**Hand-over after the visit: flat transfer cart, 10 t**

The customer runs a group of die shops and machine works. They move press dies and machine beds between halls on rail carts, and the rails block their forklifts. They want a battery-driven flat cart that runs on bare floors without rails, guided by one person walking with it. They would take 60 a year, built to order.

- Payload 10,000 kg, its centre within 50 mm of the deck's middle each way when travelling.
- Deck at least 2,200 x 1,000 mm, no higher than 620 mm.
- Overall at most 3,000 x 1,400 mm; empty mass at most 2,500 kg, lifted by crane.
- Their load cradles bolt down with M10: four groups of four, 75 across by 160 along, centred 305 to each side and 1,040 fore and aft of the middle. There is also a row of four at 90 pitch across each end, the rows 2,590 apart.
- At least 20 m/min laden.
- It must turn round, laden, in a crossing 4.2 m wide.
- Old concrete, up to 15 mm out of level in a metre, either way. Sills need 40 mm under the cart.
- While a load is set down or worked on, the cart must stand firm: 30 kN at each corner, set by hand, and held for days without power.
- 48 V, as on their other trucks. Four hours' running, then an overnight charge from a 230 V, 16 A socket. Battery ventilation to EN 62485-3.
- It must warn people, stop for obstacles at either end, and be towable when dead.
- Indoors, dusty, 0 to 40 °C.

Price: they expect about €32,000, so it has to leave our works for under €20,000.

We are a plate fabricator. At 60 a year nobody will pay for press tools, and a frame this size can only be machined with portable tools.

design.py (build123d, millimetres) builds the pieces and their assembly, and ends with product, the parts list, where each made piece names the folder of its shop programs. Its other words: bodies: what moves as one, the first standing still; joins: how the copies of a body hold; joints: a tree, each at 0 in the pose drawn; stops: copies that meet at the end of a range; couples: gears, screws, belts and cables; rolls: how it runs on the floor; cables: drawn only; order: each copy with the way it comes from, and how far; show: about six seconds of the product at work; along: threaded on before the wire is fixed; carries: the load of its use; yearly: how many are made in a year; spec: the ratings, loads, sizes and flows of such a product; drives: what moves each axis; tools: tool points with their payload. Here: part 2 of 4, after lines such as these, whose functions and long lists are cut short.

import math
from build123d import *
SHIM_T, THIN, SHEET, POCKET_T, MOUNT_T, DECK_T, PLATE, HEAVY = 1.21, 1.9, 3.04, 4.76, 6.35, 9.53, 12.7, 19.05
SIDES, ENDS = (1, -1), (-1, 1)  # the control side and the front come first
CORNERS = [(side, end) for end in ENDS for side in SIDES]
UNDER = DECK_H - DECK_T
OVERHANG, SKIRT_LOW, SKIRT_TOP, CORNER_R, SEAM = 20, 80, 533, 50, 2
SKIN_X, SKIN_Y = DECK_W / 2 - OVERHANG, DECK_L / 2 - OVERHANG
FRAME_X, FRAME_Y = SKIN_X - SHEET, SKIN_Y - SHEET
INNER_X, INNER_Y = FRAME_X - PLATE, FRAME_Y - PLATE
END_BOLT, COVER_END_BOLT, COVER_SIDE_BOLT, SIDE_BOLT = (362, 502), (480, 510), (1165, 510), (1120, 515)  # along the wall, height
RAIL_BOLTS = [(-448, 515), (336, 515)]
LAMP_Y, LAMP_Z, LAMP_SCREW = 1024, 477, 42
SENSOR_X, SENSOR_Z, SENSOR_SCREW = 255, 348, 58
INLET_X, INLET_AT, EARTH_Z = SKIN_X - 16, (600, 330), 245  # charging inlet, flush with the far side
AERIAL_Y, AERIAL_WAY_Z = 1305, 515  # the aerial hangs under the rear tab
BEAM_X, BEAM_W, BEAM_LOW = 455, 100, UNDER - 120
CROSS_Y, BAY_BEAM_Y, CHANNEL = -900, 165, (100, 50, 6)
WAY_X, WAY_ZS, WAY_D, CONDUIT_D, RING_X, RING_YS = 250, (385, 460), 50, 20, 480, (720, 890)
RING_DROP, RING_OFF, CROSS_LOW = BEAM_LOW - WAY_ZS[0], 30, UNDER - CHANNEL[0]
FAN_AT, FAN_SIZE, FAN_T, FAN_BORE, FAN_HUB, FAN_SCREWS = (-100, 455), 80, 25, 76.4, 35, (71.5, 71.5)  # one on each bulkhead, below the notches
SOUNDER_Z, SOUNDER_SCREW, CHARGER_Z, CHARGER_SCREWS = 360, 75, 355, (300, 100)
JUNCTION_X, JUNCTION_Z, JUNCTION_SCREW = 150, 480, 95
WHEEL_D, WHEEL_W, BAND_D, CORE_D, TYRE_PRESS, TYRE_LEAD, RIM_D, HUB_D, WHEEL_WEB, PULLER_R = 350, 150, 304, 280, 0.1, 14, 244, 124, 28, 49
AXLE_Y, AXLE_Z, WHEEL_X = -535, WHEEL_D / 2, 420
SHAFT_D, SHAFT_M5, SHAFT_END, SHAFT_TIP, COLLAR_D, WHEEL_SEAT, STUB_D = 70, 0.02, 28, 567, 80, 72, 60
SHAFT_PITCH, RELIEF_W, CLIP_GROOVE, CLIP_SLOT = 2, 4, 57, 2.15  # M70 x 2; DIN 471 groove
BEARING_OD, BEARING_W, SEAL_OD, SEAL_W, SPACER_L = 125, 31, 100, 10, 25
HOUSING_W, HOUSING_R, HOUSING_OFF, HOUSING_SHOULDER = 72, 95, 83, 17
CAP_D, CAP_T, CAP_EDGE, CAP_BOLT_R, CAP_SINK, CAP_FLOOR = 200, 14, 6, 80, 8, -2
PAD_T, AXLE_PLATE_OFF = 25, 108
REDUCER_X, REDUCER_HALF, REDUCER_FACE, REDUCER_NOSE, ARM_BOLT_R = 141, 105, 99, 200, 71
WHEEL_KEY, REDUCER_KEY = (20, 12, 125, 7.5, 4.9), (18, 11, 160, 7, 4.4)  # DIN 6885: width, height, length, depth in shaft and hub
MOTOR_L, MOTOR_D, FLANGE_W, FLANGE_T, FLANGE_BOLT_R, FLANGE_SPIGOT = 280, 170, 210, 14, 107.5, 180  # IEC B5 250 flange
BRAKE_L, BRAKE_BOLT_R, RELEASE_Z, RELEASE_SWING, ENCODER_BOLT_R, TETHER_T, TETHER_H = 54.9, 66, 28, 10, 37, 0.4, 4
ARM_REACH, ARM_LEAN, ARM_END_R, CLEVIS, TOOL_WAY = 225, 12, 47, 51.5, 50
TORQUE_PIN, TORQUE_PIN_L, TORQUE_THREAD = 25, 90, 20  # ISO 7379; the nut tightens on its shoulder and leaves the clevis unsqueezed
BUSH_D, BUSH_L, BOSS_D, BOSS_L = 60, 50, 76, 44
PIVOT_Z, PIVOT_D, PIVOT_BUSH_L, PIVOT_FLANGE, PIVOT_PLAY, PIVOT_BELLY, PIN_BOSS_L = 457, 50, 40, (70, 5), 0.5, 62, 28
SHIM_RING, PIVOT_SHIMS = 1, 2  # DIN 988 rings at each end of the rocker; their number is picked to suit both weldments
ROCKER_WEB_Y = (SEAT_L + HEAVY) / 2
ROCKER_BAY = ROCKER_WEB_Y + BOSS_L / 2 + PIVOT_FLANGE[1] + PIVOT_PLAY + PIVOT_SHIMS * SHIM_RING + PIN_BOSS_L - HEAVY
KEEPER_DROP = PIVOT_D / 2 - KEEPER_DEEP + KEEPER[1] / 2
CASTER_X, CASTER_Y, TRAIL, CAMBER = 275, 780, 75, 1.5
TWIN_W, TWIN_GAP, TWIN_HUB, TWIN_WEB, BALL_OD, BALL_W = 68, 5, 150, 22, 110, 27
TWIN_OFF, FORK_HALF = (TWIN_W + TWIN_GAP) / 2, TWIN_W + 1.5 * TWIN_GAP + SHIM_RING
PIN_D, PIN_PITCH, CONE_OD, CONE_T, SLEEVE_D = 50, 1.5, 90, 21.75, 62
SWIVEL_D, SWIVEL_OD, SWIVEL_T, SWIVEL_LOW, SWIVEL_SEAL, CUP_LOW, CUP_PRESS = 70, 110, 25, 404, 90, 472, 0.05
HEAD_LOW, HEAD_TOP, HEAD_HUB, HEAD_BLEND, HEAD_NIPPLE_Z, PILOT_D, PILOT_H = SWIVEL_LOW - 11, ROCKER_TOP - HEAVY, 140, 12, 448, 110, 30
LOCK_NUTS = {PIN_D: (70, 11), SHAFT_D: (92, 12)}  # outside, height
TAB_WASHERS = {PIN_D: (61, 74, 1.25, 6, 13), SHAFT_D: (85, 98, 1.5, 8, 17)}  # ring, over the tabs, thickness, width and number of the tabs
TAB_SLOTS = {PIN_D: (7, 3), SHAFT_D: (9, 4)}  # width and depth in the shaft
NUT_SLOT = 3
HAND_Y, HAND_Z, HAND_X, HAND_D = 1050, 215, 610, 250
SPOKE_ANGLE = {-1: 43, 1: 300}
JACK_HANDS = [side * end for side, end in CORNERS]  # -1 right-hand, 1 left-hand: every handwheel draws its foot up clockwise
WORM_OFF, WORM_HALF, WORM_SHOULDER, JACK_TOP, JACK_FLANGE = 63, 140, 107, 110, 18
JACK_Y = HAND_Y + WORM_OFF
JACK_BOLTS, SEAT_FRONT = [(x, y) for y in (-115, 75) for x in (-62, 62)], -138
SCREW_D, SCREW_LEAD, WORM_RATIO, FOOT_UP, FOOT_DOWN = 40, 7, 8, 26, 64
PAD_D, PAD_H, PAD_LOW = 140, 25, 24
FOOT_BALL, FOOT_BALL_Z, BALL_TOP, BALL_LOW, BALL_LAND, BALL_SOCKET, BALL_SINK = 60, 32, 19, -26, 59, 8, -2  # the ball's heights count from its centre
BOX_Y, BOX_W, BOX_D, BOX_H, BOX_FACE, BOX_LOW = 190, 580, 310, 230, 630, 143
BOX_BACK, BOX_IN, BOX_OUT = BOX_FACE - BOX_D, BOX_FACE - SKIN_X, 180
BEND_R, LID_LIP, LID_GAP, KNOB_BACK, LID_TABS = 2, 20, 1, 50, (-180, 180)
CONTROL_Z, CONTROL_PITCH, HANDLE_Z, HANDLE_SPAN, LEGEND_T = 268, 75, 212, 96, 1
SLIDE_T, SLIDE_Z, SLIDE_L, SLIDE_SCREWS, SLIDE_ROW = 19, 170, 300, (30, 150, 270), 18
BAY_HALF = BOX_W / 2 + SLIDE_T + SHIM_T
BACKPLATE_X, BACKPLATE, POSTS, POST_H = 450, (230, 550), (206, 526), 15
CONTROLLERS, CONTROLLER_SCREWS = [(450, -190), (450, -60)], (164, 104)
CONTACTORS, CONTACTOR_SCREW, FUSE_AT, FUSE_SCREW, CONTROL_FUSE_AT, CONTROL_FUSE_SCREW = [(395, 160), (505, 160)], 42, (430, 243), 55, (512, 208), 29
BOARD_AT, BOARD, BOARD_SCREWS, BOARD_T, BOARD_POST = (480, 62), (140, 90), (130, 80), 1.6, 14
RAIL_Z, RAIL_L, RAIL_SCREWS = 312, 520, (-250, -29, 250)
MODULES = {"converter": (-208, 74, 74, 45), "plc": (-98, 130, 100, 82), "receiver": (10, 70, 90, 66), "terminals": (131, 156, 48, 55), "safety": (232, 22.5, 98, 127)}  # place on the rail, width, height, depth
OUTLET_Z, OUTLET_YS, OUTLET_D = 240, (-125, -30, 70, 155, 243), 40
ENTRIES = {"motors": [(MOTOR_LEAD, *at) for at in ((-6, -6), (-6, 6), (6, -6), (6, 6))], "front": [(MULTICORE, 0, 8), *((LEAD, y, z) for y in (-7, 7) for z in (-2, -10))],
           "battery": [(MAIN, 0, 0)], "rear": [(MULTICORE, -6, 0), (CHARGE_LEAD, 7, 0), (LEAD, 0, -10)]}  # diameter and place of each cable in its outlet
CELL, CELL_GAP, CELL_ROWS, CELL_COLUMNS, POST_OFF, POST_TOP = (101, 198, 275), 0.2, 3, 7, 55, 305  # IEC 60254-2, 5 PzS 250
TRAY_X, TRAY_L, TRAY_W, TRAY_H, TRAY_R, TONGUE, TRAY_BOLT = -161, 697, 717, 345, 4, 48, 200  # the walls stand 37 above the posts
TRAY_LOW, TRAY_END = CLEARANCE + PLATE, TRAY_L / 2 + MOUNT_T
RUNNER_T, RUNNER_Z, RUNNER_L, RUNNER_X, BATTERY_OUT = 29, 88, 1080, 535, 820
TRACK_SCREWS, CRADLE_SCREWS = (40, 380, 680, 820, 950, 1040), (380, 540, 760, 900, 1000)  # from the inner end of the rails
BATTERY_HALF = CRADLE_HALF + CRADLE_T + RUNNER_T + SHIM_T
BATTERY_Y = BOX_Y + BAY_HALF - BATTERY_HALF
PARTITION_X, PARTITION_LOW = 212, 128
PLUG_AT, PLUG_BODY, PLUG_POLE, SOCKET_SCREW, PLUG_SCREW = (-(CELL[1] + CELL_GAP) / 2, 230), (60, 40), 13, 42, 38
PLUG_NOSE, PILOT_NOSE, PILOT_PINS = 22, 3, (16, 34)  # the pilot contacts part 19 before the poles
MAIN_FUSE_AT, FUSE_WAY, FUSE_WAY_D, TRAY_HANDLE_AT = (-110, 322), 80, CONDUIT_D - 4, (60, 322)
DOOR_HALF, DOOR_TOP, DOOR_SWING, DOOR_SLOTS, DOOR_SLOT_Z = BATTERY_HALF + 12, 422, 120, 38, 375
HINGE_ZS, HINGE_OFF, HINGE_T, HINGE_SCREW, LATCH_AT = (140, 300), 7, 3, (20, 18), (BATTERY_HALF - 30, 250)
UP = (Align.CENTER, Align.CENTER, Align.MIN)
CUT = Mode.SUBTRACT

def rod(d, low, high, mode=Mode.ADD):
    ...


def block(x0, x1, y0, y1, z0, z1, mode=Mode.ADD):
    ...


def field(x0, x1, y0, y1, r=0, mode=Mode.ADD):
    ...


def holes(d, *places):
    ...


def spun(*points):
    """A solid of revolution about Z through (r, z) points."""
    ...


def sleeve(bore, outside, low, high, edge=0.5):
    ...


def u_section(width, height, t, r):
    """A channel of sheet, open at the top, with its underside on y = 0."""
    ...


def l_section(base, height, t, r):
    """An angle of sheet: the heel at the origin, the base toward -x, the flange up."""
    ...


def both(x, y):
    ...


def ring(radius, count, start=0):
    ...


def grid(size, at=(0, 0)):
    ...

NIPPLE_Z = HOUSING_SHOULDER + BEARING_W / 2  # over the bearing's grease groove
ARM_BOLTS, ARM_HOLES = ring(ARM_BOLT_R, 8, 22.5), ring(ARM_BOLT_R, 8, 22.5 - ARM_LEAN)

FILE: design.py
def make_cradle_shim():
    return rail_shim(RUNNER_L, TRACK_SCREWS, 12)


# Control drawer

def make_box_shell():
    with BuildPart() as shell:
        extrude(Plane.YZ.offset(BOX_BACK) * u_section(BOX_W, BOX_H, THIN, BEND_R), amount=BOX_D)
        with Locations(*grid(POSTS, (BACKPLATE_X, 0))):
            rod(6.6, 0, THIN, CUT)
        with Locations(*[Plane((BOX_BACK + x, 0, SLIDE_Z + SLIDE_ROW - BOX_LOW), z_dir=(0, 1, 0)) for x in SLIDE_SCREWS]):
            rod(6.6, -BOX_W, BOX_W, CUT)
    return shell.part


def make_box_front():
    """The face lies on z = 0, with x up and y along the drawer; its top edge folds in under the lid."""
    with BuildPart() as front:
        extrude(Plane.XZ * l_section(BOX_H - THIN, KNOB_BACK + 12, THIN, BEND_R), amount=BOX_W / 2 - THIN, both=True)
        chamfer(front.edges().filter_by(Axis.Z).group_by(Axis.X)[0], BEND_R)
        top = BOX_LOW + BOX_H
        with BuildSketch():
            with Locations((CONTROL_Z - top, -3 * CONTROL_PITCH)):
                Circle(52.4 / 2)
            with Locations(*[(CONTROL_Z - top, k * CONTROL_PITCH) for k in range(-2, 4)]):
                Circle(22.3 / 2)  # IEC 60947 panel holes
            with Locations(*[(HANDLE_Z - top, y) for y in (-HANDLE_SPAN / 2, HANDLE_SPAN / 2)]):
                Circle(4.5 / 2)
        extrude(amount=THIN, mode=CUT)
        with Locations(Plane((0, 0, KNOB_BACK), z_dir=(-1, 0, 0))):
            rod(8.7, 0, THIN, CUT)
    return front.part


def make_box_back():
    with BuildPart() as back:
        with BuildSketch() as outline:
            field(THIN - BOX_W / 2, BOX_W / 2 - THIN, THIN, BOX_H + 12)
            chamfer(outline.vertices(), BEND_R)
            for y in LID_TABS:
                field(y - 21, y + 21, BOX_H - 0.6, BOX_H + THIN + 0.8, mode=CUT)
            holes(OUTLET_D, *[(y, OUTLET_Z - BOX_LOW) for y in OUTLET_YS])
            holes(4.5, *[(y, RAIL_Z - BOX_LOW) for y in RAIL_SCREWS])
        extrude(amount=THIN)
    return back.part


def make_box_lid():
    """Upside down: the top lies on z = 0, the front lip stands at x = 0."""
    bend = BEND_R + THIN
    width, depth = BOX_W + 2 * bend, BOX_D
    with BuildPart() as lid:
        extrude(Plane.XZ * l_section(20, LID_LIP, THIN, BEND_R), amount=width / 2 - bend - 2, both=True)
        extrude(Plane.YZ.offset(-bend - 2) * u_section(width, LID_LIP, THIN, BEND_R), amount=bend + 2 - depth)
        for y in LID_TABS:  # these tuck into the back wall
            block(-depth - 12, -depth, y - 20, y + 20, 0, THIN)
        with Locations((-KNOB_BACK - THIN - LID_GAP, 0)):
            rod(9, 0, THIN, CUT)
    return lid.part


def rail_shim(length, screws, slot):  # its thickness is picked to suit the welded bay; it slips over the loosened screws
    with BuildPart() as shim:
        with BuildSketch():
            field(0, length, -30, 30, 3)
            with Locations(*[(x, -30) for x in screws]):
                SlotOverall(60 + slot, slot, rotation=90, mode=CUT)
        extrude(amount=SHIM_T)
    return shim.part


def make_slide_shim():
    return rail_shim(SLIDE_L, SLIDE_SCREWS, 8)


CONTROLLER_HOLES = [p for at in CONTROLLERS for p in grid(CONTROLLER_SCREWS, at)]
SWITCHGEAR = [*((at, CONTACTOR_SCREW) for at in CONTACTORS), (FUSE_AT, FUSE_SCREW), (CONTROL_FUSE_AT, CONTROL_FUSE_SCREW)]
SWITCHGEAR_HOLES = [(at[0] + way * off, at[1]) for at, off in SWITCHGEAR for way in (-1, 1)]


def make_backplate():
    with BuildPart() as plate:
        with BuildSketch():
            with Locations((BACKPLATE_X, 0)):
                RectangleRounded(*BACKPLATE, 5)
            holes(6.6, *grid(POSTS, (BACKPLATE_X, 0)))
            holes(5, *CONTROLLER_HOLES, *SWITCHGEAR_HOLES)
            holes(4.2, *grid(BOARD_SCREWS, BOARD_AT))
        extrude(amount=MOUNT_T)
    return plate.part


def make_relay_board():  # 24 V fuse, brake and warning relays
    with BuildPart() as board:
        with BuildSketch():
            Rectangle(*BOARD)
            holes(3.2, *grid(BOARD_SCREWS))
        extrude(amount=BOARD_T)
    return board.part


# Bought: fasteners

def hexagon(flats, low, high):
    with BuildSketch(Plane.XY.offset(low)) as section:
        RegularPolygon(flats / 2, 6, major_radius=False)
    return section.sketch, high - low


def shank(d, length):
    add(spun((0, -length), (d / 2 - 0.6, -length), (d / 2, 0.6 - length), (d / 2, 0), (0, 0)))


def hex_bolt(d, length):
    flats, high = {6: (10, 4), 12: (18, 7.5), 16: (24, 10), 20: (30, 12.5)}[d]
    with BuildPart() as bolt:
        extrude(*hexagon(flats, 0, high))
        Cone(flats / 2 + 1.4 * high, flats / 2, high, align=UP, mode=Mode.INTERSECT)
        shank(d, length)
    return bolt.part


def cap_screw(d, length):
    head, key = {4: (7, 3), 5: (8.5, 4), 6: (10, 5), 8: (13, 6), 10: (16, 8), 12: (18, 10)}[d]
    with BuildPart() as screw:
        rod(head, 0, d)
        chamfer(screw.edges().group_by(Axis.Z)[-1], d / 10)
        extrude(*hexagon(key, 0.45 * d, d), mode=CUT)
        shank(d, length)
    return screw.part


def button_screw(d, length):
    head, high, key = {3: (5.7, 1.65, 2), 4: (7.6, 2.2, 2.5), 6: (10.5, 3.3, 4), 8: (14, 4.4, 5)}[d]
    with BuildPart() as screw:
        add(spun((0, 0), (head / 2, 0), (head / 2, 0.2 * high), (0.4 * head, 0.65 * high), (0.25 * head, high), (0, high)))
        extrude(*hexagon(key, 0.4 * high, high), mode=CUT)
        shank(d, length)
    return screw.part


def lock_nut(d):
    flats, high, collar, top = {4: (7, 3.2, 6.4, 5), 20: (30, 14, 28.2, 20)}[d]
    with BuildPart() as nut:
        extrude(*hexagon(flats, 0, high))
        rod(collar, high, top)
        rod(d, 0, top, CUT)
    return nut.part


def slotted_nut(d):
    outside, high = LOCK_NUTS[d]
    with BuildPart() as nut:
        add(sleeve(d, outside, 0, high))
        with PolarLocations(outside / 2, 4):
            Box(2 * NUT_SLOT, TAB_SLOTS[d][0], high, align=UP, mode=CUT)
    return nut.part


def tab_washer(d):
    """Its inner tab lies in the shaft's slot; once the nut is set, one outer tab is driven into a slot of the nut."""
    body, outside, t, tab, count = TAB_WASHERS[d]
    slot_floor = LOCK_NUTS[d][0] / 2 - NUT_SLOT + 0.2
    with BuildPart() as lock:
        with BuildSketch():
            Circle(body / 2)
            with Locations(*[Rot(0, 0, 360 * k / count) for k in range(1, count)]):
                field(d / 2, outside / 2 - 0.3, -tab / 2, tab / 2)
            holes(d + 0.2, (0, 0))
            field(d / 2 - TAB_SLOTS[d][1] + 0.5, slot_floor + t, -tab / 2, tab / 2)
        extrude(amount=t)
        block(slot_floor, slot_floor + t, -tab / 2, tab / 2, 0, 6)
    return lock.part


def parallel_key(width, high, length, *_):
    with BuildPart() as key:
        with BuildSketch():
            SlotOverall(length, width)
        extrude(amount=high)
    return key.part


def make_circlip():
    with BuildPart() as clip:
        with BuildSketch():
            with Locations((0, 1)):
                Circle(33.2)
            field(-8.6, 8.6, -35.9, -15)
            holes(CLIP_GROOVE, (0, 0))
            field(-3.15, 3.15, -40, 0, mode=CUT)
            holes(2.5, *both(5.9, -32.6))
        extrude(amount=2)
    return clip.part


def make_end_washer():
    return sleeve(8.4, 32, 0, 3, 0.3)


def make_backplate_post():
    with BuildPart() as post:
        rod(11.8, 0, POST_H)
        chamfer(post.edges().filter_by(GeomType.CIRCLE), 0.8)
        with BuildSketch():
            RegularPolygon(5, 6, major_radius=False, rotation=30)
        extrude(amount=POST_H, mode=Mode.INTERSECT)
        rod(6, 0, POST_H, CUT)
    return post.part


def make_board_standoff():
    with BuildPart() as post:
        rod(4.2, 0, BOARD_POST)
        rod(3, 0, BOARD_POST, CUT)
    return post.part


def make_clinch_nut():
    return spun((3, -0.9), (4.35, -0.9), (4.35, 0), (5.5, 0), (5.5, 4), (3, 4))


def make_grease_nipple():
    with BuildPart() as nipple:
        with BuildSketch():
            RegularPolygon(5.5, 6, major_radius=False, rotation=30)
        extrude(amount=3)
        add(spun((0, 3), (3, 3), (2.45, 4.4), (2.45, 5.8), (3.25, 6.8), (3.25, 7.9), (1.6, 10.5), (0, 10.5)))
        shank(10, 5.5)
        rod(2, 10, 11, CUT)
        with Locations((0, 0, 9.6)):
            Sphere(0.9)  # the ball that closes it
        rod(2.5, -5.5, 3, CUT)
    return nipple.part


def grommet(hole, bore, wall, lip):
    a, b, c = bore / 2, hole / 2, hole / 2 + 4
    return spun((a, lip), (c, lip), (c, 0), (b, 0), (b, -wall), (c, -wall), (c, -wall - lip), (a, -wall - lip))


def make_cable_ring():
    with BuildPart() as hanger:
        with BuildSketch(Plane.XZ.offset(-6)):
            with Locations((0, RING_DROP)):
                Circle(23)
            field(-7, 7, 0, RING_DROP)
            holes(39, (0, RING_DROP))
        extrude(amount=12)
        shank(6, 10)
    return hanger.part


def conduit_bush(d):
    r = d / 2
    return spun((r - 4.5, -10), (r - 2.3, -10), (r - 1.7, -7), (r - 2, -7), (r - 2, 0), (r + 1, 0), (r + 1, 3), (r - 3.5, 3), (r - 4.5, 2))


def cable_entry(kind):
    """A rubber plate that seals round each cable and takes its pull."""
    with BuildPart() as entry:
        add(grommet(OUTLET_D, 0, THIN, 2.2))
        for d, y, z in ENTRIES[kind]:
            with Locations((y, z)):
                rod(d, -10, 10, CUT)
    return entry.part


def washer(bore, outside, t):
    with BuildPart() as flat:
        rod(outside, 0, t)
        rod(bore, 0, t, CUT)
    return flat.part


EARTH_WASHER_T, EARTH_LUG_T, EARTH_LUG_L = 0.7, 1, 18


def make_earth_lug():
    with BuildPart() as lug:
        rod(12, 0, EARTH_LUG_T)
        block(0, EARTH_LUG_L, -2.5, 2.5, 0, EARTH_LUG_T)
        block(10, EARTH_LUG_L, -2.5, 2.5, 0, 5)  # the crimp
        rod(6.4, 0, EARTH_LUG_T, CUT)
    return lug.part


# Bought: tyres, bearings and seals

def make_tread():  # polyurethane of 93 Shore A, hot-cast on the steel band of a press-on tyre
    half, r, bore = WHEEL_W / 2, WHEEL_D / 2, BAND_D / 2
    return spun((bore, 1 - half), (r - 5, 1 - half), (r, 6 - half), (r, half - 6), (r - 5, half - 1), (bore, half - 1))


def make_caster_tread():
    half, r, bore = TWIN_W / 2, WHEEL_D / 2, BAND_D / 2
    with BuildPart() as tread:
        with BuildSketch(Plane.XZ):
            with BuildLine():
                edge = r - CAMBER
                Polyline((edge, half - 6), (edge - 5, half - 1), (bore, half - 1), (bore, 1 - half), (edge - 5, 1 - half), (edge, 6 - half))
                ThreePointArc((edge, 6 - half), (r, 0), (edge, half - 6))
            make_face()
        revolve(axis=Axis.Z)
    return tread.part


def tyre_band(width):  # its bore comes 0.1 to 0.3 under size, and so grips the core by 0.2 to 0.4; here it has the nominal size
    return sleeve(CORE_D, BAND_D, -width / 2, width / 2, 1)


def make_roller_bearing_outer():
    r = BEARING_OD / 2
    with BuildPart() as outer:
        add(sleeve(108, BEARING_OD, 0, BEARING_W, 1.2))
        with Locations((0, 0, BEARING_W / 2)):
            Sphere(r - 5, mode=CUT)
    return outer.part


def make_roller_bearing_inner():
    with BuildPart() as inner:
        add(sleeve(SHAFT_D, 86, 0, BEARING_W, 1.2))
        with BuildPart() as rows:  # each row of barrel rollers is one ring
            with Locations((0, 0, BEARING_W / 2)):
                Sphere(BEARING_OD / 2 - 5.04)
            rod(BEARING_OD, 2.5, BEARING_W - 2.5, Mode.INTERSECT)
            rod(BEARING_OD, BEARING_W / 2 - 1.5, BEARING_W / 2 + 1.5, CUT)
            rod(84, 0, BEARING_W, CUT)
    return inner.part


def make_taper_cup():
    return spun((36.75, 0), (43.5, 0), (45, 1.5), (45, 17), (41.6, 17))


def make_taper_cone():
    with BuildPart() as cone:  # the rollers are one ring
        add(spun((PIN_D / 2, 1.75), (30, 1.75), (30, 4), (37.85, 4), (41.55, 17), (34, 19), (34, CONE_T), (PIN_D / 2 + 1.5, CONE_T), (PIN_D / 2, CONE_T - 1.5)))
    return cone.part


def make_swivel_cup():
    return spun((47.2, SWIVEL_T), (53.5, SWIVEL_T), (SWIVEL_OD / 2, SWIVEL_T - 1.5), (SWIVEL_OD / 2, 6), (52.6, 6))


def make_swivel_cone():  # the rollers are one ring
    return spun((SWIVEL_D / 2, 1.5), (SWIVEL_D / 2 + 1.5, 0), (45, 0), (45, 3), (52.55, 6), (47.72, 23), (41, 23), (41, SWIVEL_T), (SWIVEL_D / 2, SWIVEL_T))


def make_swivel_cap():
    r = CONE_OD / 2 + 0.1
    return spun((r - 3, 0), (r - 0.8, 0), (r, 1), (r, 9), (r - 0.8, 10), (0, 10), (0, 8), (r - 3, 8))


BALL_D, BALL_R = 19, (PIN_D + BALL_OD) / 4


def make_ball_bearing_outer():
    with BuildPart() as outer:
        add(sleeve(92, BALL_OD, 0, BALL_W, 1.5))
        with Locations((0, 0, BALL_W / 2)):
            Torus(BALL_R, BALL_D / 2 + 0.02, mode=CUT)
    return outer.part


def make_ball_bearing_inner():
    with BuildPart() as inner:
        add(sleeve(PIN_D, 69, 0, BALL_W, 1.5))
        with Locations((0, 0, BALL_W / 2)):
            Torus(BALL_R, BALL_D / 2)  # the balls are one ring
        for low in (1.5, BALL_W - 3):
            add(washer(68, 91.8, 1.5).moved(Pos(0, 0, low)))  # seals
    return inner.part


def lip_seal(shaft):
    """Type A, 10 wide and 20 over its shaft, plus the press allowance of ISO 6194; its back lies on z = 0."""
    section = [(9.3, 0), (10.1, 1), (10.1, SEAL_W - 1), (9.3, SEAL_W), (7.2, SEAL_W), (7.2, 2.8), (3, 2.8), (2.5, 4.2), (3.6, 8), (3, 9.5), (2.3, 9.5), (0, 7.2), (2, 2.8), (2.2, 0)]
    return spun(*[(shaft / 2 + r, z) for r, z in section])


# Bought: drive train

def square_flange(low, high):
    rod(250, low, high)
    for way in (1, -1):
        flat = sorted((way * FLANGE_W / 2, way * FLANGE_W))
        block(*flat, -FLANGE_W, FLANGE_W, low, high, CUT)
        block(-FLANGE_W, FLANGE_W, *flat, low, high, CUT)


def make_reducer_case():
    """The output runs along z, x is up, and the motor flange faces +y."""
    with BuildPart() as case:
        with Locations(Plane((0, REDUCER_NOSE, 0), (1, 0, 0), (0, 1, 0))):
            square_flange(-15, 0)
            rod(130, -55, -15)
            rod(FLANGE_SPIGOT + 0.04, -5, 0, CUT)
            rod(54, -12.1, 0, CUT)
            with Locations(*ring(FLANGE_BOLT_R, 4, 45)):
                rod(12, -15, 0, CUT)
        with BuildSketch():
            field(-122, 128, -125, 150, 55)
        extrude(amount=93, both=True)
        rod(170, -REDUCER_FACE, REDUCER_FACE)
        with BuildSketch():
            field(-108, 114, -111, 125, 45)
        extrude(amount=70, both=True, mode=CUT)
        rod(80.06, -REDUCER_FACE, REDUCER_FACE, CUT)
        with Locations(Plane((0, 0, 0), (1, 0, 0), (0, 1, 0))):
            rod(45.06, 0, REDUCER_NOSE, CUT)
        with Locations(*ARM_BOLTS):
            rod(12, REDUCER_FACE - 22, REDUCER_FACE, CUT)
            rod(12, -REDUCER_FACE, 22 - REDUCER_FACE, CUT)
    return case.part


def make_reducer_output():
    with BuildPart() as output:
        add(sleeve(STUB_D, 80, -REDUCER_HALF, REDUCER_HALF, 1))
        add(spun((40, -69.9), (48, -69.9), (48, 19), (103, 19), (103, 55), (48, 55), (48, 69.9), (40, 69.9)))  # the gear train, without its teeth
        block(0, STUB_D / 2 + REDUCER_KEY[4], -REDUCER_KEY[0] / 2, REDUCER_KEY[0] / 2, -REDUCER_HALF, REDUCER_HALF, CUT)
    return output.part


def make_reducer_input():
    with BuildPart() as pinion:
        add(spun((0, 62), (14, 62), (14, 6), (26, 6), (26, 12), (22.5, 12), (22.5, 75.1), (28, 75.1), (28, 85), (18, 85), (18, 145), (0, 145)))
        block(0, 17.3, -4, 4, 6, 62, CUT)
    return pinion.part


TERMINAL_Z, TERMINAL_X = -110, MOTOR_D / 2 + 22


def make_motor_stator():
    with BuildPart() as stator:
        square_flange(-FLANGE_T, 0)
        rod(FLANGE_SPIGOT, 0, 4)
        rod(MOTOR_D, -MOTOR_L, -FLANGE_T)
        rod(MOTOR_D + 6, -MOTOR_L + 15, -MOTOR_L + 75)  # brush band
        block(MOTOR_D / 2 - 12, MOTOR_D / 2 + 42, -42, 42, TERMINAL_Z - 40, TERMINAL_Z + 40)
        with Locations(*[(TERMINAL_X, y) for y in (-20, 20)]):
            rod(20, TERMINAL_Z + 40, TERMINAL_Z + 58)  # cable glands
        rod(113, 30 - MOTOR_L, -35, CUT)
        rod(30.06, -MOTOR_L, 4, CUT)
        with Locations(*ring(FLANGE_BOLT_R, 4, 45)):
            rod(13.5, -FLANGE_T, 0, CUT)
        with Locations(*ring(BRAKE_BOLT_R, 3, 180)):
            rod(6, -MOTOR_L, 18 - MOTOR_L, CUT)
    return stator.part


def make_motor_rotor():
    tail = -MOTOR_L
    with BuildPart() as rotor:
        add(spun((0, 60), (13, 60), (13.99, 59), (13.99, 5), (15, 5), (15, -35.1), (22, -35.1), (22, -55), (55, -55), (55, -190), (36, -200), (36, tail + 40), (22, tail + 40), (22, tail + 30.1),
                 (15, tail + 30.1), (15, tail), (12.49, tail), (12.49, tail - 30), (6, tail - 30), (6, tail - 110), (0, tail - 110)))
        block(0, 17, -4, 4, 10, 55)  # the keys come fitted
        block(-15.5, 0, -4, 4, tail - 25, tail - 1)
    return rotor.part


BRAKE_BOLTS = ring(BRAKE_BOLT_R, 3, 90)
RELEASE_PIVOTS = [Plane((0, 0, RELEASE_Z), z_dir=(0, way, 0)) for way in (1, -1)]


def make_brake_body():
    with BuildPart() as body:
        rod(148, 18.3, BRAKE_L)
        chamfer(body.edges().group_by(Axis.Z)[-1], 1.5)
        rod(43, 0, BRAKE_L, CUT)
        with Locations(*BRAKE_BOLTS):
            rod(11, 0, 19)
            rod(6.4, 0, BRAKE_L, CUT)
        with Locations(*RELEASE_PIVOTS):
            rod(8.1, 71, 75, CUT)
    return body.part


def make_brake_release():
    """Pulled forward it draws the pressure plate off the disc, and locks there, so that a dead cart can be towed. Its upper pivot works the release switch."""
    with BuildPart() as lever:
        with BuildSketch(Plane.XY.offset(RELEASE_Z - 6)):
            Circle(83)
            holes(156, (0, 0))
            field(-8, 90, -90, 90, mode=Mode.INTERSECT)
        extrude(amount=12)
        with Locations(*RELEASE_PIVOTS):
            rod(8, 71.2, 92)
        with Locations(Plane((0, 0, RELEASE_Z), z_dir=(1, 0, 0))):
            rod(10, 80, 170)
            rod(20, 155, 195)
    return lever.part


BRAKE_BOX = 110


def make_brake_switch():
    """The brake's terminal box. Its two contacts are forced open as soon as the hand release leaves its rest."""
    with BuildPart() as box:
        block(-22, 22, -BRAKE_BOX, -85, 14, BRAKE_L - 2)
        block(-22, 22, -85, -68, 41, BRAKE_L - 2)
        rod(148, 0, BRAKE_L, CUT)
        with Locations(RELEASE_PIVOTS[1]):
            rod(8.1, 80, 93, CUT)
    return box.part


def make_brake_plate():
    with BuildPart() as plate:
        add(sleeve(43, 147, 10, 18))
        with Locations(*BRAKE_BOLTS):
            rod(11.4, 10, 18, CUT)
    return plate.part


def make_brake_disc():
    with BuildPart() as disc:
        rod(119, 0, 10)
        rod(42, 0, 25)
        rod(25, 0, 25, CUT)
        block(-4, 4, 0, 15.8, 0, 25, CUT)
    return disc.part


def make_encoder_case():
    with BuildPart() as case:
        rod(58, TETHER_H, 38)
        rod(20.06, 0, 38, CUT)
        rod(48.2, 14, 17.2, CUT)
    return case.part


def make_encoder_tether():
    """Three arms of spring sheet keep the case from turning, and give to the shaft's run-out and growth."""
    t, h, tip = TETHER_T, TETHER_H, ENCODER_BOLT_R + 5
    with BuildPart() as tether:
        add(spun((14, h), (14, h - t), (30, h - t), (30, 0), (tip, 0), (tip, t), (30 + t, t), (30 + t, h)))
        with BuildSketch():
            Circle(22)
            with PolarLocations(tip / 2, 3, 90):
                Rectangle(tip + 2, 10)
            holes(4.5, *ring(ENCODER_BOLT_R, 3, 90))
        extrude(amount=h, mode=Mode.INTERSECT)
    return tether.part


ENCODER_COLLAR = 43


def make_encoder_disc():
    with BuildPart() as disc:
        add(spun((6, TETHER_H), (10, TETHER_H), (10, 14.1), (24, 14.1), (24, 17.1), (10, 17.1), (10, 39), (12, 39), (12, 47), (6, 47)))
        with Locations(Plane((0, 0, ENCODER_COLLAR), z_dir=(1, 0, 0))):
            rod(4, 0, 12, CUT)
    return disc.part


def make_set_screw():
    with BuildPart() as screw:
        shank(4, 6)
        extrude(*hexagon(2, -2, 0), mode=CUT)
    return screw.part


def make_torque_bush():
    """Rubber bonded between two steel sleeves; the inner one stands out and keeps the arm off the clevis."""
    with BuildPart() as bush:
        add(sleeve(TORQUE_PIN, 35, -BUSH_L / 2, BUSH_L / 2))
        add(sleeve(32, BUSH_D + 0.06, -BOSS_L / 2, BOSS_L / 2, 1))
    return bush.part


def make_torque_bolt():
    r = TORQUE_PIN / 2 - 0.025
    with BuildPart() as bolt:
        add(spun((0, -TORQUE_PIN_L), (r - 0.3, -TORQUE_PIN_L), (r, 0.3 - TORQUE_PIN_L), (r, 0), (18, 0), (18, 14.5), (16.5, 16), (0, 16)))
        extrude(*hexagon(12, 6, 16), mode=CUT)
        shank(TORQUE_THREAD, TORQUE_PIN_L + 27)
    return bolt.part


def make_pivot_bush():  # its flange lies on z = 0
    a, b, (flange, t) = PIVOT_D / 2, BUSH_D / 2 + 0.025, PIVOT_FLANGE
    return spun((a + 0.5, t - PIVOT_BUSH_L), (b - 1, t - PIVOT_BUSH_L), (b, t + 1 - PIVOT_BUSH_L), (b, 0), (flange / 2, 0), (flange / 2, t), (a + 1, t), (a, t - 1), (a, t + 0.5 - PIVOT_BUSH_L))


# Bought: jacks

COLLAR_LOW, COLLAR_T = 127, 12
FOOT_SWITCH_Z = COLLAR_LOW + FOOT_UP + 4  # it faces the stop collar across 1 mm over the last 8 mm of the lift


def jack_housing(out):  # the worm stands out on the side of x that out gives
    with BuildPart() as housing:
        with BuildSketch(Plane.XY.offset(JACK_TOP - JACK_FLANGE)):
            field(-85, 85, SEAT_FRONT + 3, 95, 12)
            holes(17.5, *JACK_BOLTS)
        extrude(amount=JACK_FLANGE)
        add(spun((0, -85), (38, -85), (42, -52), (68, -45), (74, JACK_TOP - JACK_FLANGE), (30, JACK_TOP), (30, COLLAR_LOW + 48), (0, COLLAR_LOW + 48)))
        with Locations(Plane((0, -WORM_OFF, 0), z_dir=(out, 0, 0))):
            add(spun((0, -66), (19, -66), (30, -35), (30, 100), (0, 100)))
            rod(35, -35, 75, CUT)
            rod(32.06, 0, 100, CUT)
            rod(25.04, -58, 0, CUT)
        rod(94, -13, 13, CUT)
        rod(60.06, -35.05, 35.05, CUT)
        rod(SCREW_D + 0.1, -85, COLLAR_LOW, CUT)
        rod(53, COLLAR_LOW - FOOT_DOWN, COLLAR_LOW + COLLAR_T + FOOT_UP, CUT)  # the stop collar runs here
        block(-4.9, 4.9, 16.2, 22, -80, -50)  # key against turning
        with Locations(Plane((0, 0, FOOT_SWITCH_Z), z_dir=(0, -1, 0))):
            rod(22, 27, 40)
            rod(12, 0, 40, CUT)
    return housing.part


def make_jack_worm():
    with BuildPart() as worm:
        rod(24.98, -56, WORM_HALF)
        rod(32, 0, WORM_SHOULDER)
        rod(34, -34.9, 74.9)
        block(0, 15.5, -4, 4, WORM_HALF - 27, WORM_HALF - 3)  # the key comes fitted
        rod(8, WORM_HALF - 22, WORM_HALF, CUT)
    return worm.part


def make_jack_wheel():
    r = SCREW_D / 2 + 0.03
    return spun((r, -35), (30, -35), (30, -12), (45, -12), (45, 12), (30, 12), (30, 35), (r, 35))


SCREW_END = PAD_LOW + FOOT_BALL_Z + BALL_TOP - BALL_SOCKET - HAND_Z


def make_jack_screw():
    with BuildPart() as screw:
        rod(SCREW_D, SCREW_END, COLLAR_LOW)
        chamfer(screw.edges().group_by(Axis.Z)[0], 1)
        rod(52, COLLAR_LOW, COLLAR_LOW + COLLAR_T)
        block(-5, 5, 16, 25, SCREW_END + 40, 30, CUT)
        rod(12, SCREW_END, SCREW_END + 25, CUT)
    return screw.part

def make_foot_switch():
    with BuildPart() as switch:
        rod(12, -13, 35)
        extrude(*hexagon(17, 0, 4))
    return switch.part


HUB_LOW, HUB_TOP = WORM_SHOULDER, WORM_HALF + 1


def make_handwheel():
    rim, mean = HAND_X - BEAM_X, HAND_D / 2 - 9
    with BuildPart() as wheel:
        rod(50, HUB_LOW, HUB_TOP)
        fillet(wheel.edges().group_by(Axis.Z)[-1], 4)
        with Locations((0, 0, rim)):
            Torus(mean, 9)
        with BuildPart(mode=Mode.PRIVATE) as spoke:
            for r, z, wide, thick in ((16, HUB_TOP - 14, 15, 9), (mean, rim, 8, 5.5)):
                with BuildSketch(Plane((r, 0, z), (0, 1, 0), (1, 0, 0))):
                    Ellipse(wide, thick)
            loft()
        with PolarLocations(0, 3):
            add(spoke.part)
        with Locations((mean - 6, 0)):
            rod(22, rim - 4, rim + 11)  # boss and stud for a handle
            rod(11, rim, rim + 22)
        rod(25, HUB_LOW, HUB_TOP + 5, CUT)
        block(0, 15.8, -4, 4, HUB_LOW, HUB_TOP + 5, CUT)
    return wheel.part


# Bought: electrics

def make_cell():
    with BuildPart() as cell:
        Box(*CELL, align=UP)
        with Locations((0, 0, CELL[2])):
            rod(36, 0, 18)  # filler cap
            with Locations((0, -POST_OFF), (0, POST_OFF)):
                rod(24, 0, POST_TOP - CELL[2])  # posts with their insulated bolts
    return cell.part


PLUG_GAP = PARTITION_X - TRAY_X - TRAY_END


def make_battery_socket():  # its flange lies on z = 0
    w, h = PLUG_BODY[0] / 2, PLUG_BODY[1] / 2
    with BuildPart() as socket:
        block(-w, w, -h, h, -44, 0)
        block(-SOCKET_SCREW - 7, SOCKET_SCREW + 7, -h - 4, h + 4, 0, 5)
        block(6 - w, w - 6, 6 - h, h - 6, -PLUG_NOSE - 2, 5, CUT)
        with Locations(*grid(PILOT_PINS)):
            rod(3, -PILOT_NOSE - 2, 5, CUT)  # bridged in pairs
        with Locations(*both(SOCKET_SCREW, 0)):
            rod(5.5, 0, 5, CUT)
    return socket.part


def make_battery_plug():  # its flange seals the partition, and its floating nose finds the socket as the cradle runs home
    w, h = PLUG_BODY[0] / 2, PLUG_BODY[1] / 2
    with BuildPart() as plug:
        block(6.2 - w, w - 6.2, 6.2 - h, h - 6.2, -PLUG_NOSE, PLUG_GAP)
        chamfer(plug.edges().group_by(Axis.Z)[0], 3)
        with Locations(*grid(PILOT_PINS)):
            rod(2.6, -PILOT_NOSE, PLUG_GAP)
        block(-w - 4, w + 4, -PLUG_SCREW - 7, PLUG_SCREW + 7, PLUG_GAP - 5, PLUG_GAP)
        block(-w, w, -h, h, PLUG_GAP, PLUG_GAP + 40)
        with Locations((0, -PLUG_SCREW), (0, PLUG_SCREW)):
            rod(5.5, PLUG_GAP - 5, PLUG_GAP, CUT)
    return plug.part


def make_side_lamp():
    with BuildPart() as lamp:
        with BuildSketch():
            RectangleRounded(100, 50, 7)
        extrude(amount=16, taper=2)
        extrude(lamp.faces().sort_by(Axis.Z)[-1], amount=8, taper=35)  # bevel of the lens
        with GridLocations(0, 7, 1, 5):
            block(-35, 35, -1, 1, 23, 24, CUT)  # ribs of the lens
        with Locations(*both(LAMP_SCREW, 0)):
            rod(4.5, 0, 24, CUT)
            rod(8.5, 8, 24, CUT)
    return lamp.part


SENSOR_OUT = PLATE + SHEET + 6


def make_sensor_housing():
    with BuildPart() as housing:
        block(-16, 16, -48, 48, -45, SENSOR_OUT)
        block(-16, 16, -SENSOR_SCREW - 8, SENSOR_SCREW + 8, -3, 0)
        block(-10, 10, -34, 34, SENSOR_OUT - 4, SENSOR_OUT, CUT)
        with Locations((0, -SENSOR_SCREW), (0, SENSOR_SCREW)):
            rod(5.5, -3, 0, CUT)
    return housing.part


def make_sensor_optics():
    with BuildPart() as optics:
        block(-10, 10, -34, 34, SENSOR_OUT - 4, SENSOR_OUT - 1)
        with Locations((0, -14), (0, 14)):
            rod(16, SENSOR_OUT - 1, SENSOR_OUT + 1)
    return optics.part


def make_sounder():
    with BuildPart() as sounder:
        rod(134, 0, 3)
        block(-SOUNDER_SCREW - 10, SOUNDER_SCREW + 10, -12, 12, 0, 3)
        Cone(62, 34, 60, align=UP)
        rod(68, 60, 95)
        Cone(57, 15, 50, align=UP, mode=CUT)
        with Locations(*both(SOUNDER_SCREW, 0)):
            rod(6.6, 0, 3, CUT)
    return sounder.part


def make_charger():
    with BuildPart() as charger:
        block(-162, 162, -65, 65, 0, 3)
        block(-135, 135, -65, 65, 3, 95)
        with GridLocations(20, 0, 12, 1):
            block(-4, 4, -65, 65, 80, 95, CUT)  # cooling fins
        with Locations(*grid(CHARGER_SCREWS)):
            rod(6.6, 0, 3, CUT)
    return charger.part


def make_fan_frame():  # it blows out through its face on z = 0
    with BuildPart() as frame:
        with BuildSketch():
            RectangleRounded(FAN_SIZE, FAN_SIZE, 4)
            holes(FAN_BORE, (0, 0))
        extrude(amount=FAN_T)
        rod(FAN_HUB, 0, 3)
        with PolarLocations(FAN_BORE / 4, 4, 45):
            Box(FAN_BORE / 2 + 2, 4, 3, align=UP)  # struts of the motor
        with GridLocations(0, 10, 1, 7):
            block(-FAN_SIZE / 2, FAN_SIZE / 2, -0.8, 0.8, FAN_T - 1.6, FAN_T)  # finger guard
        with Locations(*grid(FAN_SCREWS)):
            rod(4, 0, 10, CUT)
        rod(3, 3, 15)
    return frame.part


def make_fan_rotor():  # flat blades
    with BuildPart() as rotor:
        with PolarLocations(FAN_BORE / 4 + 5, 7), Locations(Location((0, 0, FAN_T / 2 + 0.5), (40, 0, 0))):
            Box(FAN_BORE / 2 - 17, 22, 1.2)
        rod(FAN_HUB, 3.2, FAN_T - 3)
        rod(3.06, 0, 15.2, CUT)
    return rotor.part


GLANDS, GLAND_PITCH, JUNCTION_DEEP = 9, 18, 62


def make_junction_box():
    with BuildPart() as box:
        block(-JUNCTION_SCREW - 10, JUNCTION_SCREW + 10, -15, 15, 0, 3)
        block(-84, 84, -35, 35, 0, JUNCTION_DEEP - 14)
        with GridLocations(GLAND_PITCH, 0, GLANDS, 1):
            rod(16, 0, JUNCTION_DEEP)
        with Locations(*both(JUNCTION_SCREW, 0)):
            rod(6.6, 0, 3, CUT)
    return box.part


def make_charging_inlet():
    return spun((0, -50), (24, -50), (24, 0), (33, 0), (33, 6), (29, 16), (0, 16))


def make_aerial():
    return spun((0, -10), (3, -10), (3, 0), (15, 0), (15, 11), (7, 18), (5, 120), (3, 123), (0, 123))


def make_hinge_leaf():  # the pin stands on z, and the skirt lies at x = HINGE_OFF
    with BuildPart() as leaf:
        block(HINGE_OFF - HINGE_T, HINGE_OFF, -HINGE_SCREW[0] - 10, -SEAM / 2, -30, 30)
        rod(12, -30, 30)
        block(-10, 10, -8, 10, -12, 12, CUT)
        rod(6, -12, 12)
        with Locations(*[Plane((0, -HINGE_SCREW[0], way * HINGE_SCREW[1]), z_dir=(1, 0, 0)) for way in (-1, 1)]):
            rod(6.6, 0, HINGE_OFF, CUT)
    return leaf.part


def make_hinge_knuckle():
    with BuildPart() as knuckle:
        block(HINGE_OFF - HINGE_T, HINGE_OFF, SEAM / 2, 26, -11.9, 11.9)
        rod(12, -11.9, 11.9)
        rod(6.1, -12, 12, CUT)
    return knuckle.part


CAM_FACE = -SHEET - PLATE  # the cam bears on the back of the door post


def make_latch_housing():
    return spun((5.05, CAM_FACE + 0.1), (11, CAM_FACE + 0.1), (11, 0), (14, 0), (14, 2), (12, 4), (5.05, 4))


def make_latch_wing():
    with BuildPart() as wing:
        rod(10, CAM_FACE - 4, 4)
        rod(20, 4, 7)
        with BuildSketch(Plane.XY.offset(7)):
            RectangleRounded(40, 7, 3)
        extrude(amount=12, taper=3)
    return wing.part


def make_latch_cam():
    with BuildPart() as cam:
        with BuildSketch(Plane.XY.offset(CAM_FACE - 4)):
            field(-9, 41, -9, 9, 6)
            holes(10, (0, 0))
        extrude(amount=4)
    return cam.part


def ring_nut(d, panel):
    with BuildPart() as nut:
        rod(d + 7, -panel - 5, -panel)
        rod(d, -panel - 5, -panel, CUT)
        with PolarLocations(d / 2 + 4, 8):
            rod(3, -panel - 5, -panel, CUT)
    return nut.part


def make_legend_plate():
    with BuildPart() as plate:
        with BuildSketch():
            field(-15, 15, -15, 38, 2)
            holes(22.3, (0, 0))
        extrude(amount=-LEGEND_T)
        block(-15, 15, 18, 36, 0, 2.5)
        block(-10, 10, 22, 32, 1.5, 2.5, CUT)
    return plate.part


def make_battery_meter():
    return spun((0, -45), (26, -45), (26, 0), (32, 0), (32, 3), (30, 6), (25, 6), (25, 4), (0, 4))


def make_signal_lamp():
    with BuildPart() as lamp:
        rod(29, 0, 16)
        fillet(lamp.edges().group_by(Axis.Z)[-1], 4)
        rod(22, -42, 0)
    return lamp.part


def make_switch_collar():
    with BuildPart() as collar:
        rod(29.5, 0, 10)
        chamfer(collar.edges().group_by(Axis.Z)[-1], 1.2)
        rod(22, -16, 0)
        rod(18.1, -4, 10, CUT)
    return collar.part


def make_contact_block():
    with BuildPart() as contacts:
        block(-15, 15, -17, 17, -20, -12)
        block(-10, 10, -20, 20, -46, -20)
        rod(22, -16, -12, CUT)
    return contacts.part


def make_selector_grip():
    with BuildPart() as grip:
        rod(18, -4, 10)
        rod(23, 10, 12)
        with BuildSketch(Plane.XY.offset(12)):
            RectangleRounded(8, 28, 3.5, rotation=45)
        extrude(amount=14, taper=3)
    return grip.part


STOP_TRAVEL, ISOLATOR_TRAVEL = 5, 8


def make_stop_mushroom():
    with BuildPart() as head:
        rod(40, 10 + STOP_TRAVEL, 32)
        fillet(head.edges().group_by(Axis.Z)[-1], 8)
        rod(18, STOP_TRAVEL - 4, 10 + STOP_TRAVEL)
    return head.part


def make_isolator():
    with BuildPart() as isolator:
        block(-34, 34, -34, 34, -80, -THIN)
        rod(22, -THIN, 18 - ISOLATOR_TRAVEL)
        rod(12.1, 2 - ISOLATOR_TRAVEL, 18, CUT)
        with Locations(*both(18, 0)):
            rod(14, -92, -80)  # studs of the main contacts
    return isolator.part


def make_isolator_knob():  # pulled out, the battery is on; the knob unscrews from its plunger to pass the panel, and is one piece with it here
    with BuildPart() as knob:
        rod(66, 38, 58)
        fillet(knob.edges().group_by(Axis.Z)[-1], 10)
        add(spun((0, 2), (6, 2), (6, 18), (14, 18), (16, 32), (28, 38), (0, 38)))
    return knob.part


def make_bow_handle():
    with BuildPart() as handle:
        with BuildLine(Plane.XZ) as path:
            FilletPolyline((-HANDLE_SPAN / 2, 0), (-HANDLE_SPAN / 2, 32), (HANDLE_SPAN / 2, 32), (HANDLE_SPAN / 2, 0), radius=12)
        with BuildSketch():
            with Locations((-HANDLE_SPAN / 2, 0)):
                Circle(4.5)
        sweep(path=path.line)
        with Locations(*both(HANDLE_SPAN / 2, 0)):
            rod(15, 0, 3)
            rod(4, 0, 12, CUT)
    return handle.part


def make_lid_knob():
    with BuildPart() as knob:
        rod(22, 4, 20)
        fillet(knob.edges().group_by(Axis.Z)[-1], 3)
        rod(26, 0, 4)
        shank(6, 10)
    return knob.part


STOP_PIN = SLIDE_L - 20


def make_slide_fixed():
    with BuildPart() as rail:
        block(0, SLIDE_L, -38, 38, 0, 17)
        block(0, SLIDE_L, -30, 30, 8.5, 17, CUT)
        with Locations(*[Plane((0, y, 13), z_dir=(1, 0, 0)) for y in (-30, 30)]):
            rod(6, 0, SLIDE_L)  # rows of balls
        with Locations((STOP_PIN, 0)):
            rod(8, 8.5, 12)
        with Locations(*[(x, 0) for x in SLIDE_SCREWS]):
            rod(6, 0, 8, CUT)
    return rail.part


def make_slide_moving():
    with BuildPart() as rail:
        block(0, SLIDE_L, -29.5, 29.5, 9, SLIDE_T)
        with Locations(*[Plane((0, y, 13), z_dir=(1, 0, 0)) for y in (-30, 30)]):
            rod(6.1, 0, SLIDE_L, CUT)
        block(STOP_PIN - BOX_IN - BOX_OUT - 4, STOP_PIN + 4, -5, 5, 9, 13, CUT)  # its ends stop on the pin
        with Locations(*[(x, y) for x in SLIDE_SCREWS for y in (-SLIDE_ROW, SLIDE_ROW)]):
            rod(6, 9, SLIDE_T, CUT)
    return rail.part


def make_slide_lever():
    with BuildPart() as lever:
        block(SLIDE_L, SLIDE_L + 14, -8, 8, 10, 16)
        with BuildSketch(Plane.XY.offset(2)):
            field(SLIDE_L + 12, SLIDE_L + 44, -13, 13, 6)
        extrude(amount=16)
    return lever.part


CRADLE_STOP = RUNNER_L - 20


def make_cradle_track():
    with BuildPart() as rail:
        block(0, RUNNER_L, -31.5, 31.5, 0, RUNNER_T - 2)
        block(0, RUNNER_L, -22, 22, 12, RUNNER_T, CUT)
        with Locations(*[Plane((0, y, 20), z_dir=(1, 0, 0)) for y in (-22, 22)]):
            rod(10, 0, RUNNER_L)  # rows of balls
        with Locations((CRADLE_STOP, 0)):
            rod(10, 12, 16)
        with Locations(*[(x, 0) for x in TRACK_SCREWS]):
            rod(10, 0, 12, CUT)
    return rail.part


def make_cradle_runner():
    with BuildPart() as rail:
        block(0, RUNNER_L, -21.5, 21.5, 12.5, RUNNER_T)
        with Locations(*[Plane((0, y, 20), z_dir=(1, 0, 0)) for y in (-22, 22)]):
            rod(10.1, 0, RUNNER_L, CUT)
        block(CRADLE_STOP - BATTERY_OUT - 5, CRADLE_STOP + 5, -6, 6, 12.5, 16.5, CUT)  # its ends stop on the pin
        with Locations(*[(x, 0) for x in CRADLE_SCREWS]):
            rod(8, 16.5, RUNNER_T, CUT)
    return rail.part


def make_cradle_lever():  # frees the lock at either end of the stroke
    with BuildPart() as lever:
        with BuildSketch(Plane.XY.offset(13)):
            field(RUNNER_L, RUNNER_L + 26, -15, 15, 4)
        extrude(amount=14)
    return lever.part


CONTROLLER_H, STUD_XS, STUD_YS, STUD_H = 52, (-54, -18, 18, 54), (-36, -12, 12, 36), 16


def make_motor_controller():
    with BuildPart() as controller:
        Box(180, 120, 6, align=UP)
        block(-72, 72, -52, 52, 6, CONTROLLER_H)
        with Locations(*zip(STUD_XS, STUD_YS)):
            rod(14, CONTROLLER_H, CONTROLLER_H + STUD_H)  # M1, M2, B-, B+
        block(72, 84, -18, 18, 25, 45)  # signal plug
        with Locations(*grid(CONTROLLER_SCREWS)):
            rod(5.5, 0, 6, CUT)
    return controller.part


def make_contactor():
    with BuildPart() as contactor:
        block(-CONTACTOR_SCREW - 8, CONTACTOR_SCREW + 8, -15, 15, 0, 6)
        rod(52, 6, 45)
        block(-28, 28, -30, 30, 45, 70)
        with Locations((0, -17), (0, 17)):
            rod(14, 70, 86)
        with Locations(*both(CONTACTOR_SCREW, 0)):
            rod(5.5, 0, 6, CUT)
    return contactor.part


def make_fuse_holder():
    with BuildPart() as fuse:
        block(-FUSE_SCREW - 8, FUSE_SCREW + 8, -17, 17, 0, 6)
        block(-42, 42, -17, 17, 6, 30)
        block(-18, 18, -11, 11, 30, 42)
        with Locations(*both(31, 0)):
            rod(14, 30, 48)
        with Locations(*both(FUSE_SCREW, 0)):
            rod(5.5, 0, 6, CUT)
    return fuse.part


def make_control_fuse():
    with BuildPart() as fuse:
        block(-CONTROL_FUSE_SCREW - 6, CONTROL_FUSE_SCREW + 6, -11, 11, 0, 6)
        block(-22, 22, -11, 11, 6, 26)
        block(-8, 8, -4, 4, 26, 36)
        with Locations(*both(CONTROL_FUSE_SCREW, 0)):
            rod(5.5, 0, 6, CUT)
    return fuse.part


def make_din_rail():  # IEC 60715, 35 x 7.5
    with BuildPart() as rail:
        block(-RAIL_L / 2, RAIL_L / 2, -13.5, 13.5, 0, 7.5)
        block(-RAIL_L / 2, RAIL_L / 2, -17.5, 17.5, 6.5, 7.5)
        block(-RAIL_L / 2, RAIL_L / 2, -12.5, 12.5, 1, 7.5, CUT)
        with Locations(*[(x, 0) for x in RAIL_SCREWS]):
            rod(4.5, 0, 1, CUT)
    return rail.part


def rail_module(kind):
    _, width, high, deep = MODULES[kind]
    half = width / 2
    with BuildPart() as module:
        block(-half, half, -high / 2, high / 2, 3, deep - 12)
        block(-half, half, -22, 22, 3, deep)
        block(-half, half, -17, 17, 3, 6.5, CUT)  # its catches close behind the rail's lips
        block(-half, half, -17.55, 17.55, 6.45, 7.5, CUT)
    return module.part


# Places of the copies

def aim(at, z, x=None):
    return Plane(origin=at, x_dir=x, z_dir=z).location


def lengthwise(x, t, way=1, y=0):
    """An upright plate whose middle lies at x; its own x runs along the cart."""
    return aim((x - way * t / 2, y, 0), (way, 0, 0), (0, way, 0))


def crosswise(y, t, x=0, z=0):
    """An upright plate whose middle lies at y; its own x runs across the cart."""
    return aim((x, y + t / 2, z), (0, -1, 0), (1, 0, 0))


def handed(hand, places):
    return [place for place, its in zip(places, JACK_HANDS) if its == hand]


def copies(piece, places):
    return [place * piece for place in places]


def at_each(places, points, z=0, flip=False):
    return [place * Pos(x, y, z) * Rot(180 * flip, 0, 0) for place in places for x, y in points]


X, Y, Z = Vector(1, 0, 0), Vector(0, 1, 0), Vector(0, 0, 1)
FLIP = Rot(180, 0, 0)
END_TURNS = [Rot(0, 0, 0), Rot(0, 0, 180)]  # what is drawn for the front serves the rear, turned
END_WALLS = [turn * aim((0, -INNER_Y, 0), Y, -X) for turn in END_TURNS]
SIDE_FACES = [aim((side * FRAME_X, end * LAMP_Y, LAMP_Z), side * X, side * Y) for side, end in CORNERS]
SENSORS = [turn * aim((x, -INNER_Y, SENSOR_Z), -Y, X) for turn in END_TURNS for x in (SENSOR_X, -SENSOR_X)]
JUNCTIONS = [wall * Pos(-JUNCTION_X, JUNCTION_Z) for wall in END_WALLS]
SOUNDER, CHARGER = END_WALLS[0] * Pos(0, SOUNDER_Z), END_WALLS[1] * Pos(0, CHARGER_Z)
INLET, EARTH = aim((-INLET_X, *INLET_AT), -X), aim((DECK_T - INLET_X, INLET_AT[0], EARTH_Z), X, Z)
AERIAL, AERIAL_WAY = Pos(0, AERIAL_Y, UNDER - HEAVY) * FLIP, END_WALLS[1] * Pos(0, AERIAL_WAY_Z)
RINGS = [Pos(side * RING_X, y, BEAM_LOW) * FLIP for side in SIDES for y in RING_YS] + [Pos(side * REDUCER_X, CROSS_Y - RING_OFF, CROSS_LOW) * FLIP for side in SIDES]
PAD_XS = [side * (WHEEL_X + way * (HOUSING_OFF + HOUSING_W / 2)) for side in SIDES for way in (-1, 1)]
AXLE_PLATE_YS = [AXLE_Y - AXLE_PLATE_OFF, AXLE_Y + AXLE_PLATE_OFF]
BULKHEAD_YS, DRAWER_WALL_Y = [BATTERY_Y + way * (BATTERY_HALF + PLATE / 2) for way in (-1, 1)], BOX_Y - BAY_HALF - PLATE / 2
WAYS = [crosswise(y, PLATE) * Pos(WAY_X, z, PLATE) for y in (*AXLE_PLATE_YS, *BULKHEAD_YS, DRAWER_WALL_Y) for z in WAY_ZS]
FANS = [aim((FAN_AT[0], y + way * PLATE / 2, FAN_AT[1]), way * Y, X) for y, way in zip(BULKHEAD_YS, (-1, 1))]
SKIRT_BOLTS = [aim((side * SKIN_X, y, z), side * X) for side in SIDES for y, z in both(*SIDE_BOLT) + RAIL_BOLTS + both(*COVER_SIDE_BOLT)]
SKIRT_BOLTS += [aim((x, end * SKIN_Y, z), end * Y) for end in ENDS for x, z in both(*END_BOLT) + both(*COVER_END_BOLT)]

AXLES = [aim((0, AXLE_Y, AXLE_Z), side * X, Z) for side in SIDES]
DRIVE_WHEELS = [axle * Pos(0, 0, WHEEL_X) for axle in AXLES]
HUB_FACES = [wheel * turn for wheel in DRIVE_WHEELS for turn in (FLIP, Location())]  # inner, then outer
HOUSINGS = [face * Pos(0, 0, HOUSING_OFF) for face in HUB_FACES]
CAPS = [housing * Pos(0, 0, HOUSING_W) for housing in HOUSINGS]
ROLLER_BEARINGS = [housing * Pos(0, 0, HOUSING_SHOULDER) for housing in HOUSINGS]
# The seals beside the wheel have their lips outward: they keep dirt out and let spent grease pass
AXLE_SEALS = [housing * Pos(0, 0, 1 + SEAL_W) * FLIP for housing in HOUSINGS] + [cap * Pos(0, 0, CAP_T - 1) * FLIP for cap in CAPS[::2]]
REDUCERS = [aim((side * REDUCER_X, AXLE_Y, AXLE_Z), X, Z) for side in SIDES]
MOTORS = [aim((side * REDUCER_X, AXLE_Y - REDUCER_NOSE, AXLE_Z), Y, Z) for side in SIDES]
BRAKES = [motor * aim((0, 0, -MOTOR_L), -Z, -Y) for motor in MOTORS]
RELEASES = [brake * Rot(0, 0, 180 * (side > 0)) for brake, side in zip(BRAKES, SIDES)]  # the levers point outward
ENCODERS = [brake * Pos(0, 0, BRAKE_L + MOUNT_T) for brake in BRAKES]
ARMS = [axle * Pos(0, 0, REDUCER_X - REDUCER_FACE - PLATE) * Rot(0, 0, ARM_LEAN) for axle in AXLES]
TORQUE_EYES = [axle * Rot(0, 0, ARM_LEAN) * Pos(ARM_REACH, 0, (HEAVY + CLEVIS) / 2) for axle in AXLES]
TORQUE_BOLTS = [eye * Pos(0, 0, CLEVIS / 2 + HEAVY) for eye in TORQUE_EYES]
TORQUE_NUTS = [bolt * Pos(0, 0, -TORQUE_PIN_L) * FLIP for bolt in TORQUE_BOLTS]

PIVOTS = [aim((0, CASTER_Y + way * ROCKER_WEB_Y, PIVOT_Z), way * Y) for way in (-1, 1)]
PIN_BOSSES = [aim((0, CASTER_Y + way * (ROCKER_BAY + HEAVY), PIVOT_Z), -way * Y) for way in (-1, 1)]
ROCKER_PIN = aim((0, CASTER_Y + ROCKER_BAY + HEAVY, PIVOT_Z), Y, -Z)
PIN_KEEPER = ROCKER_PIN * Pos(KEEPER_DROP, 0) * Rot(0, 0, 90)
CASTERS = [Pos(side * CASTER_X, CASTER_Y) for side in SIDES]
HEADS = [caster * Rot(0, 0, 180 * (side > 0)) for caster, side in zip(CASTERS, SIDES)]
CASTER_AXLES = [caster * aim((0, TRAIL, AXLE_Z), X, Z) for caster in CASTERS]
CASTER_WHEELS = [axle * Pos(0, 0, way * side * TWIN_OFF) for axle, side in zip(CASTER_AXLES, SIDES) for way in (1, -1)]  # outer, then inner
BALL_BEARINGS = [wheel * turn * Pos(0, 0, TWIN_W / 2 - BALL_W) for wheel in CASTER_WHEELS for turn in (FLIP, Location())]
SHIM_RINGS = [axle * turn * Pos(0, 0, FORK_HALF - SHIM_RING) for axle in CASTER_AXLES for turn in (FLIP, Location())]
SHIM_RINGS += [boss * Pos(0, 0, PIN_BOSS_L + k * SHIM_RING) for boss in PIN_BOSSES for k in range(PIVOT_SHIMS)]
NIPPLES = [housing * aim((0, HOUSING_R - 2, NIPPLE_Z), Y) for housing in HOUSINGS] + [head * aim((HEAD_HUB / 2, 0, HEAD_NIPPLE_Z), X) for head in HEADS]

JACKS = [Pos(side * BEAM_X, end * JACK_Y, HAND_Z) * Rot(0, 0, 180 * (end < 0)) for side, end in CORNERS]
WORMS = [aim((side * BEAM_X, end * HAND_Y, HAND_Z), side * X, Y.rotate(Axis.X, SPOKE_ANGLE[end])) for side, end in CORNERS]
FEET = [Pos(side * BEAM_X, end * JACK_Y, PAD_LOW) for side, end in CORNERS]
FOOT_BALLS = [foot * Pos(0, 0, FOOT_BALL_Z) for foot in FEET]

TRAY = Pos(TRAY_X, BATTERY_Y, TRAY_LOW)
TRAY_FRONT, TRAY_BACK = [TRAY * lengthwise(way * (TRAY_L + MOUNT_T) / 2, MOUNT_T, way) for way in (-1, 1)]
PLUG, MAIN_FUSE, TRAY_HANDLE = TRAY_BACK * Pos(*PLUG_AT, MOUNT_T), TRAY_FRONT * Pos(*MAIN_FUSE_AT, MOUNT_T), TRAY_FRONT * Pos(*TRAY_HANDLE_AT, MOUNT_T)
ROW_PITCH, COLUMN_PITCH = CELL[1] + CELL_GAP, CELL[0] + CELL_GAP
STRIP_X, STRIP_Y = CELL_ROWS * ROW_PITCH / 2, (CELL_COLUMNS * COLUMN_PITCH - ROW_PITCH) / 2
# From the minus end: three cells along the inner wall, then the columns to and fro
CELLS = [TRAY * Pos(STRIP_X, y, SHEET) for y in (-STRIP_Y, STRIP_Y - ROW_PITCH, STRIP_Y)]
CELLS += [TRAY * Pos((-1) ** k * (1 - row) * ROW_PITCH - COLUMN_PITCH / 2, (CELL_COLUMNS // 2 - k) * COLUMN_PITCH, SHEET) * Rot(0, 0, 90 * (-1) ** k) for k in range(CELL_COLUMNS) for row in range(CELL_ROWS)]
TRACKS = [aim((RUNNER_X, BATTERY_Y + way * (BATTERY_HALF - SHIM_T), RUNNER_Z), -way * Y, -X) for way in (-1, 1)]
HINGES = [Pos(-SKIN_X - HINGE_OFF, BATTERY_Y - DOOR_HALF - SEAM / 2, z) for z in HINGE_ZS]
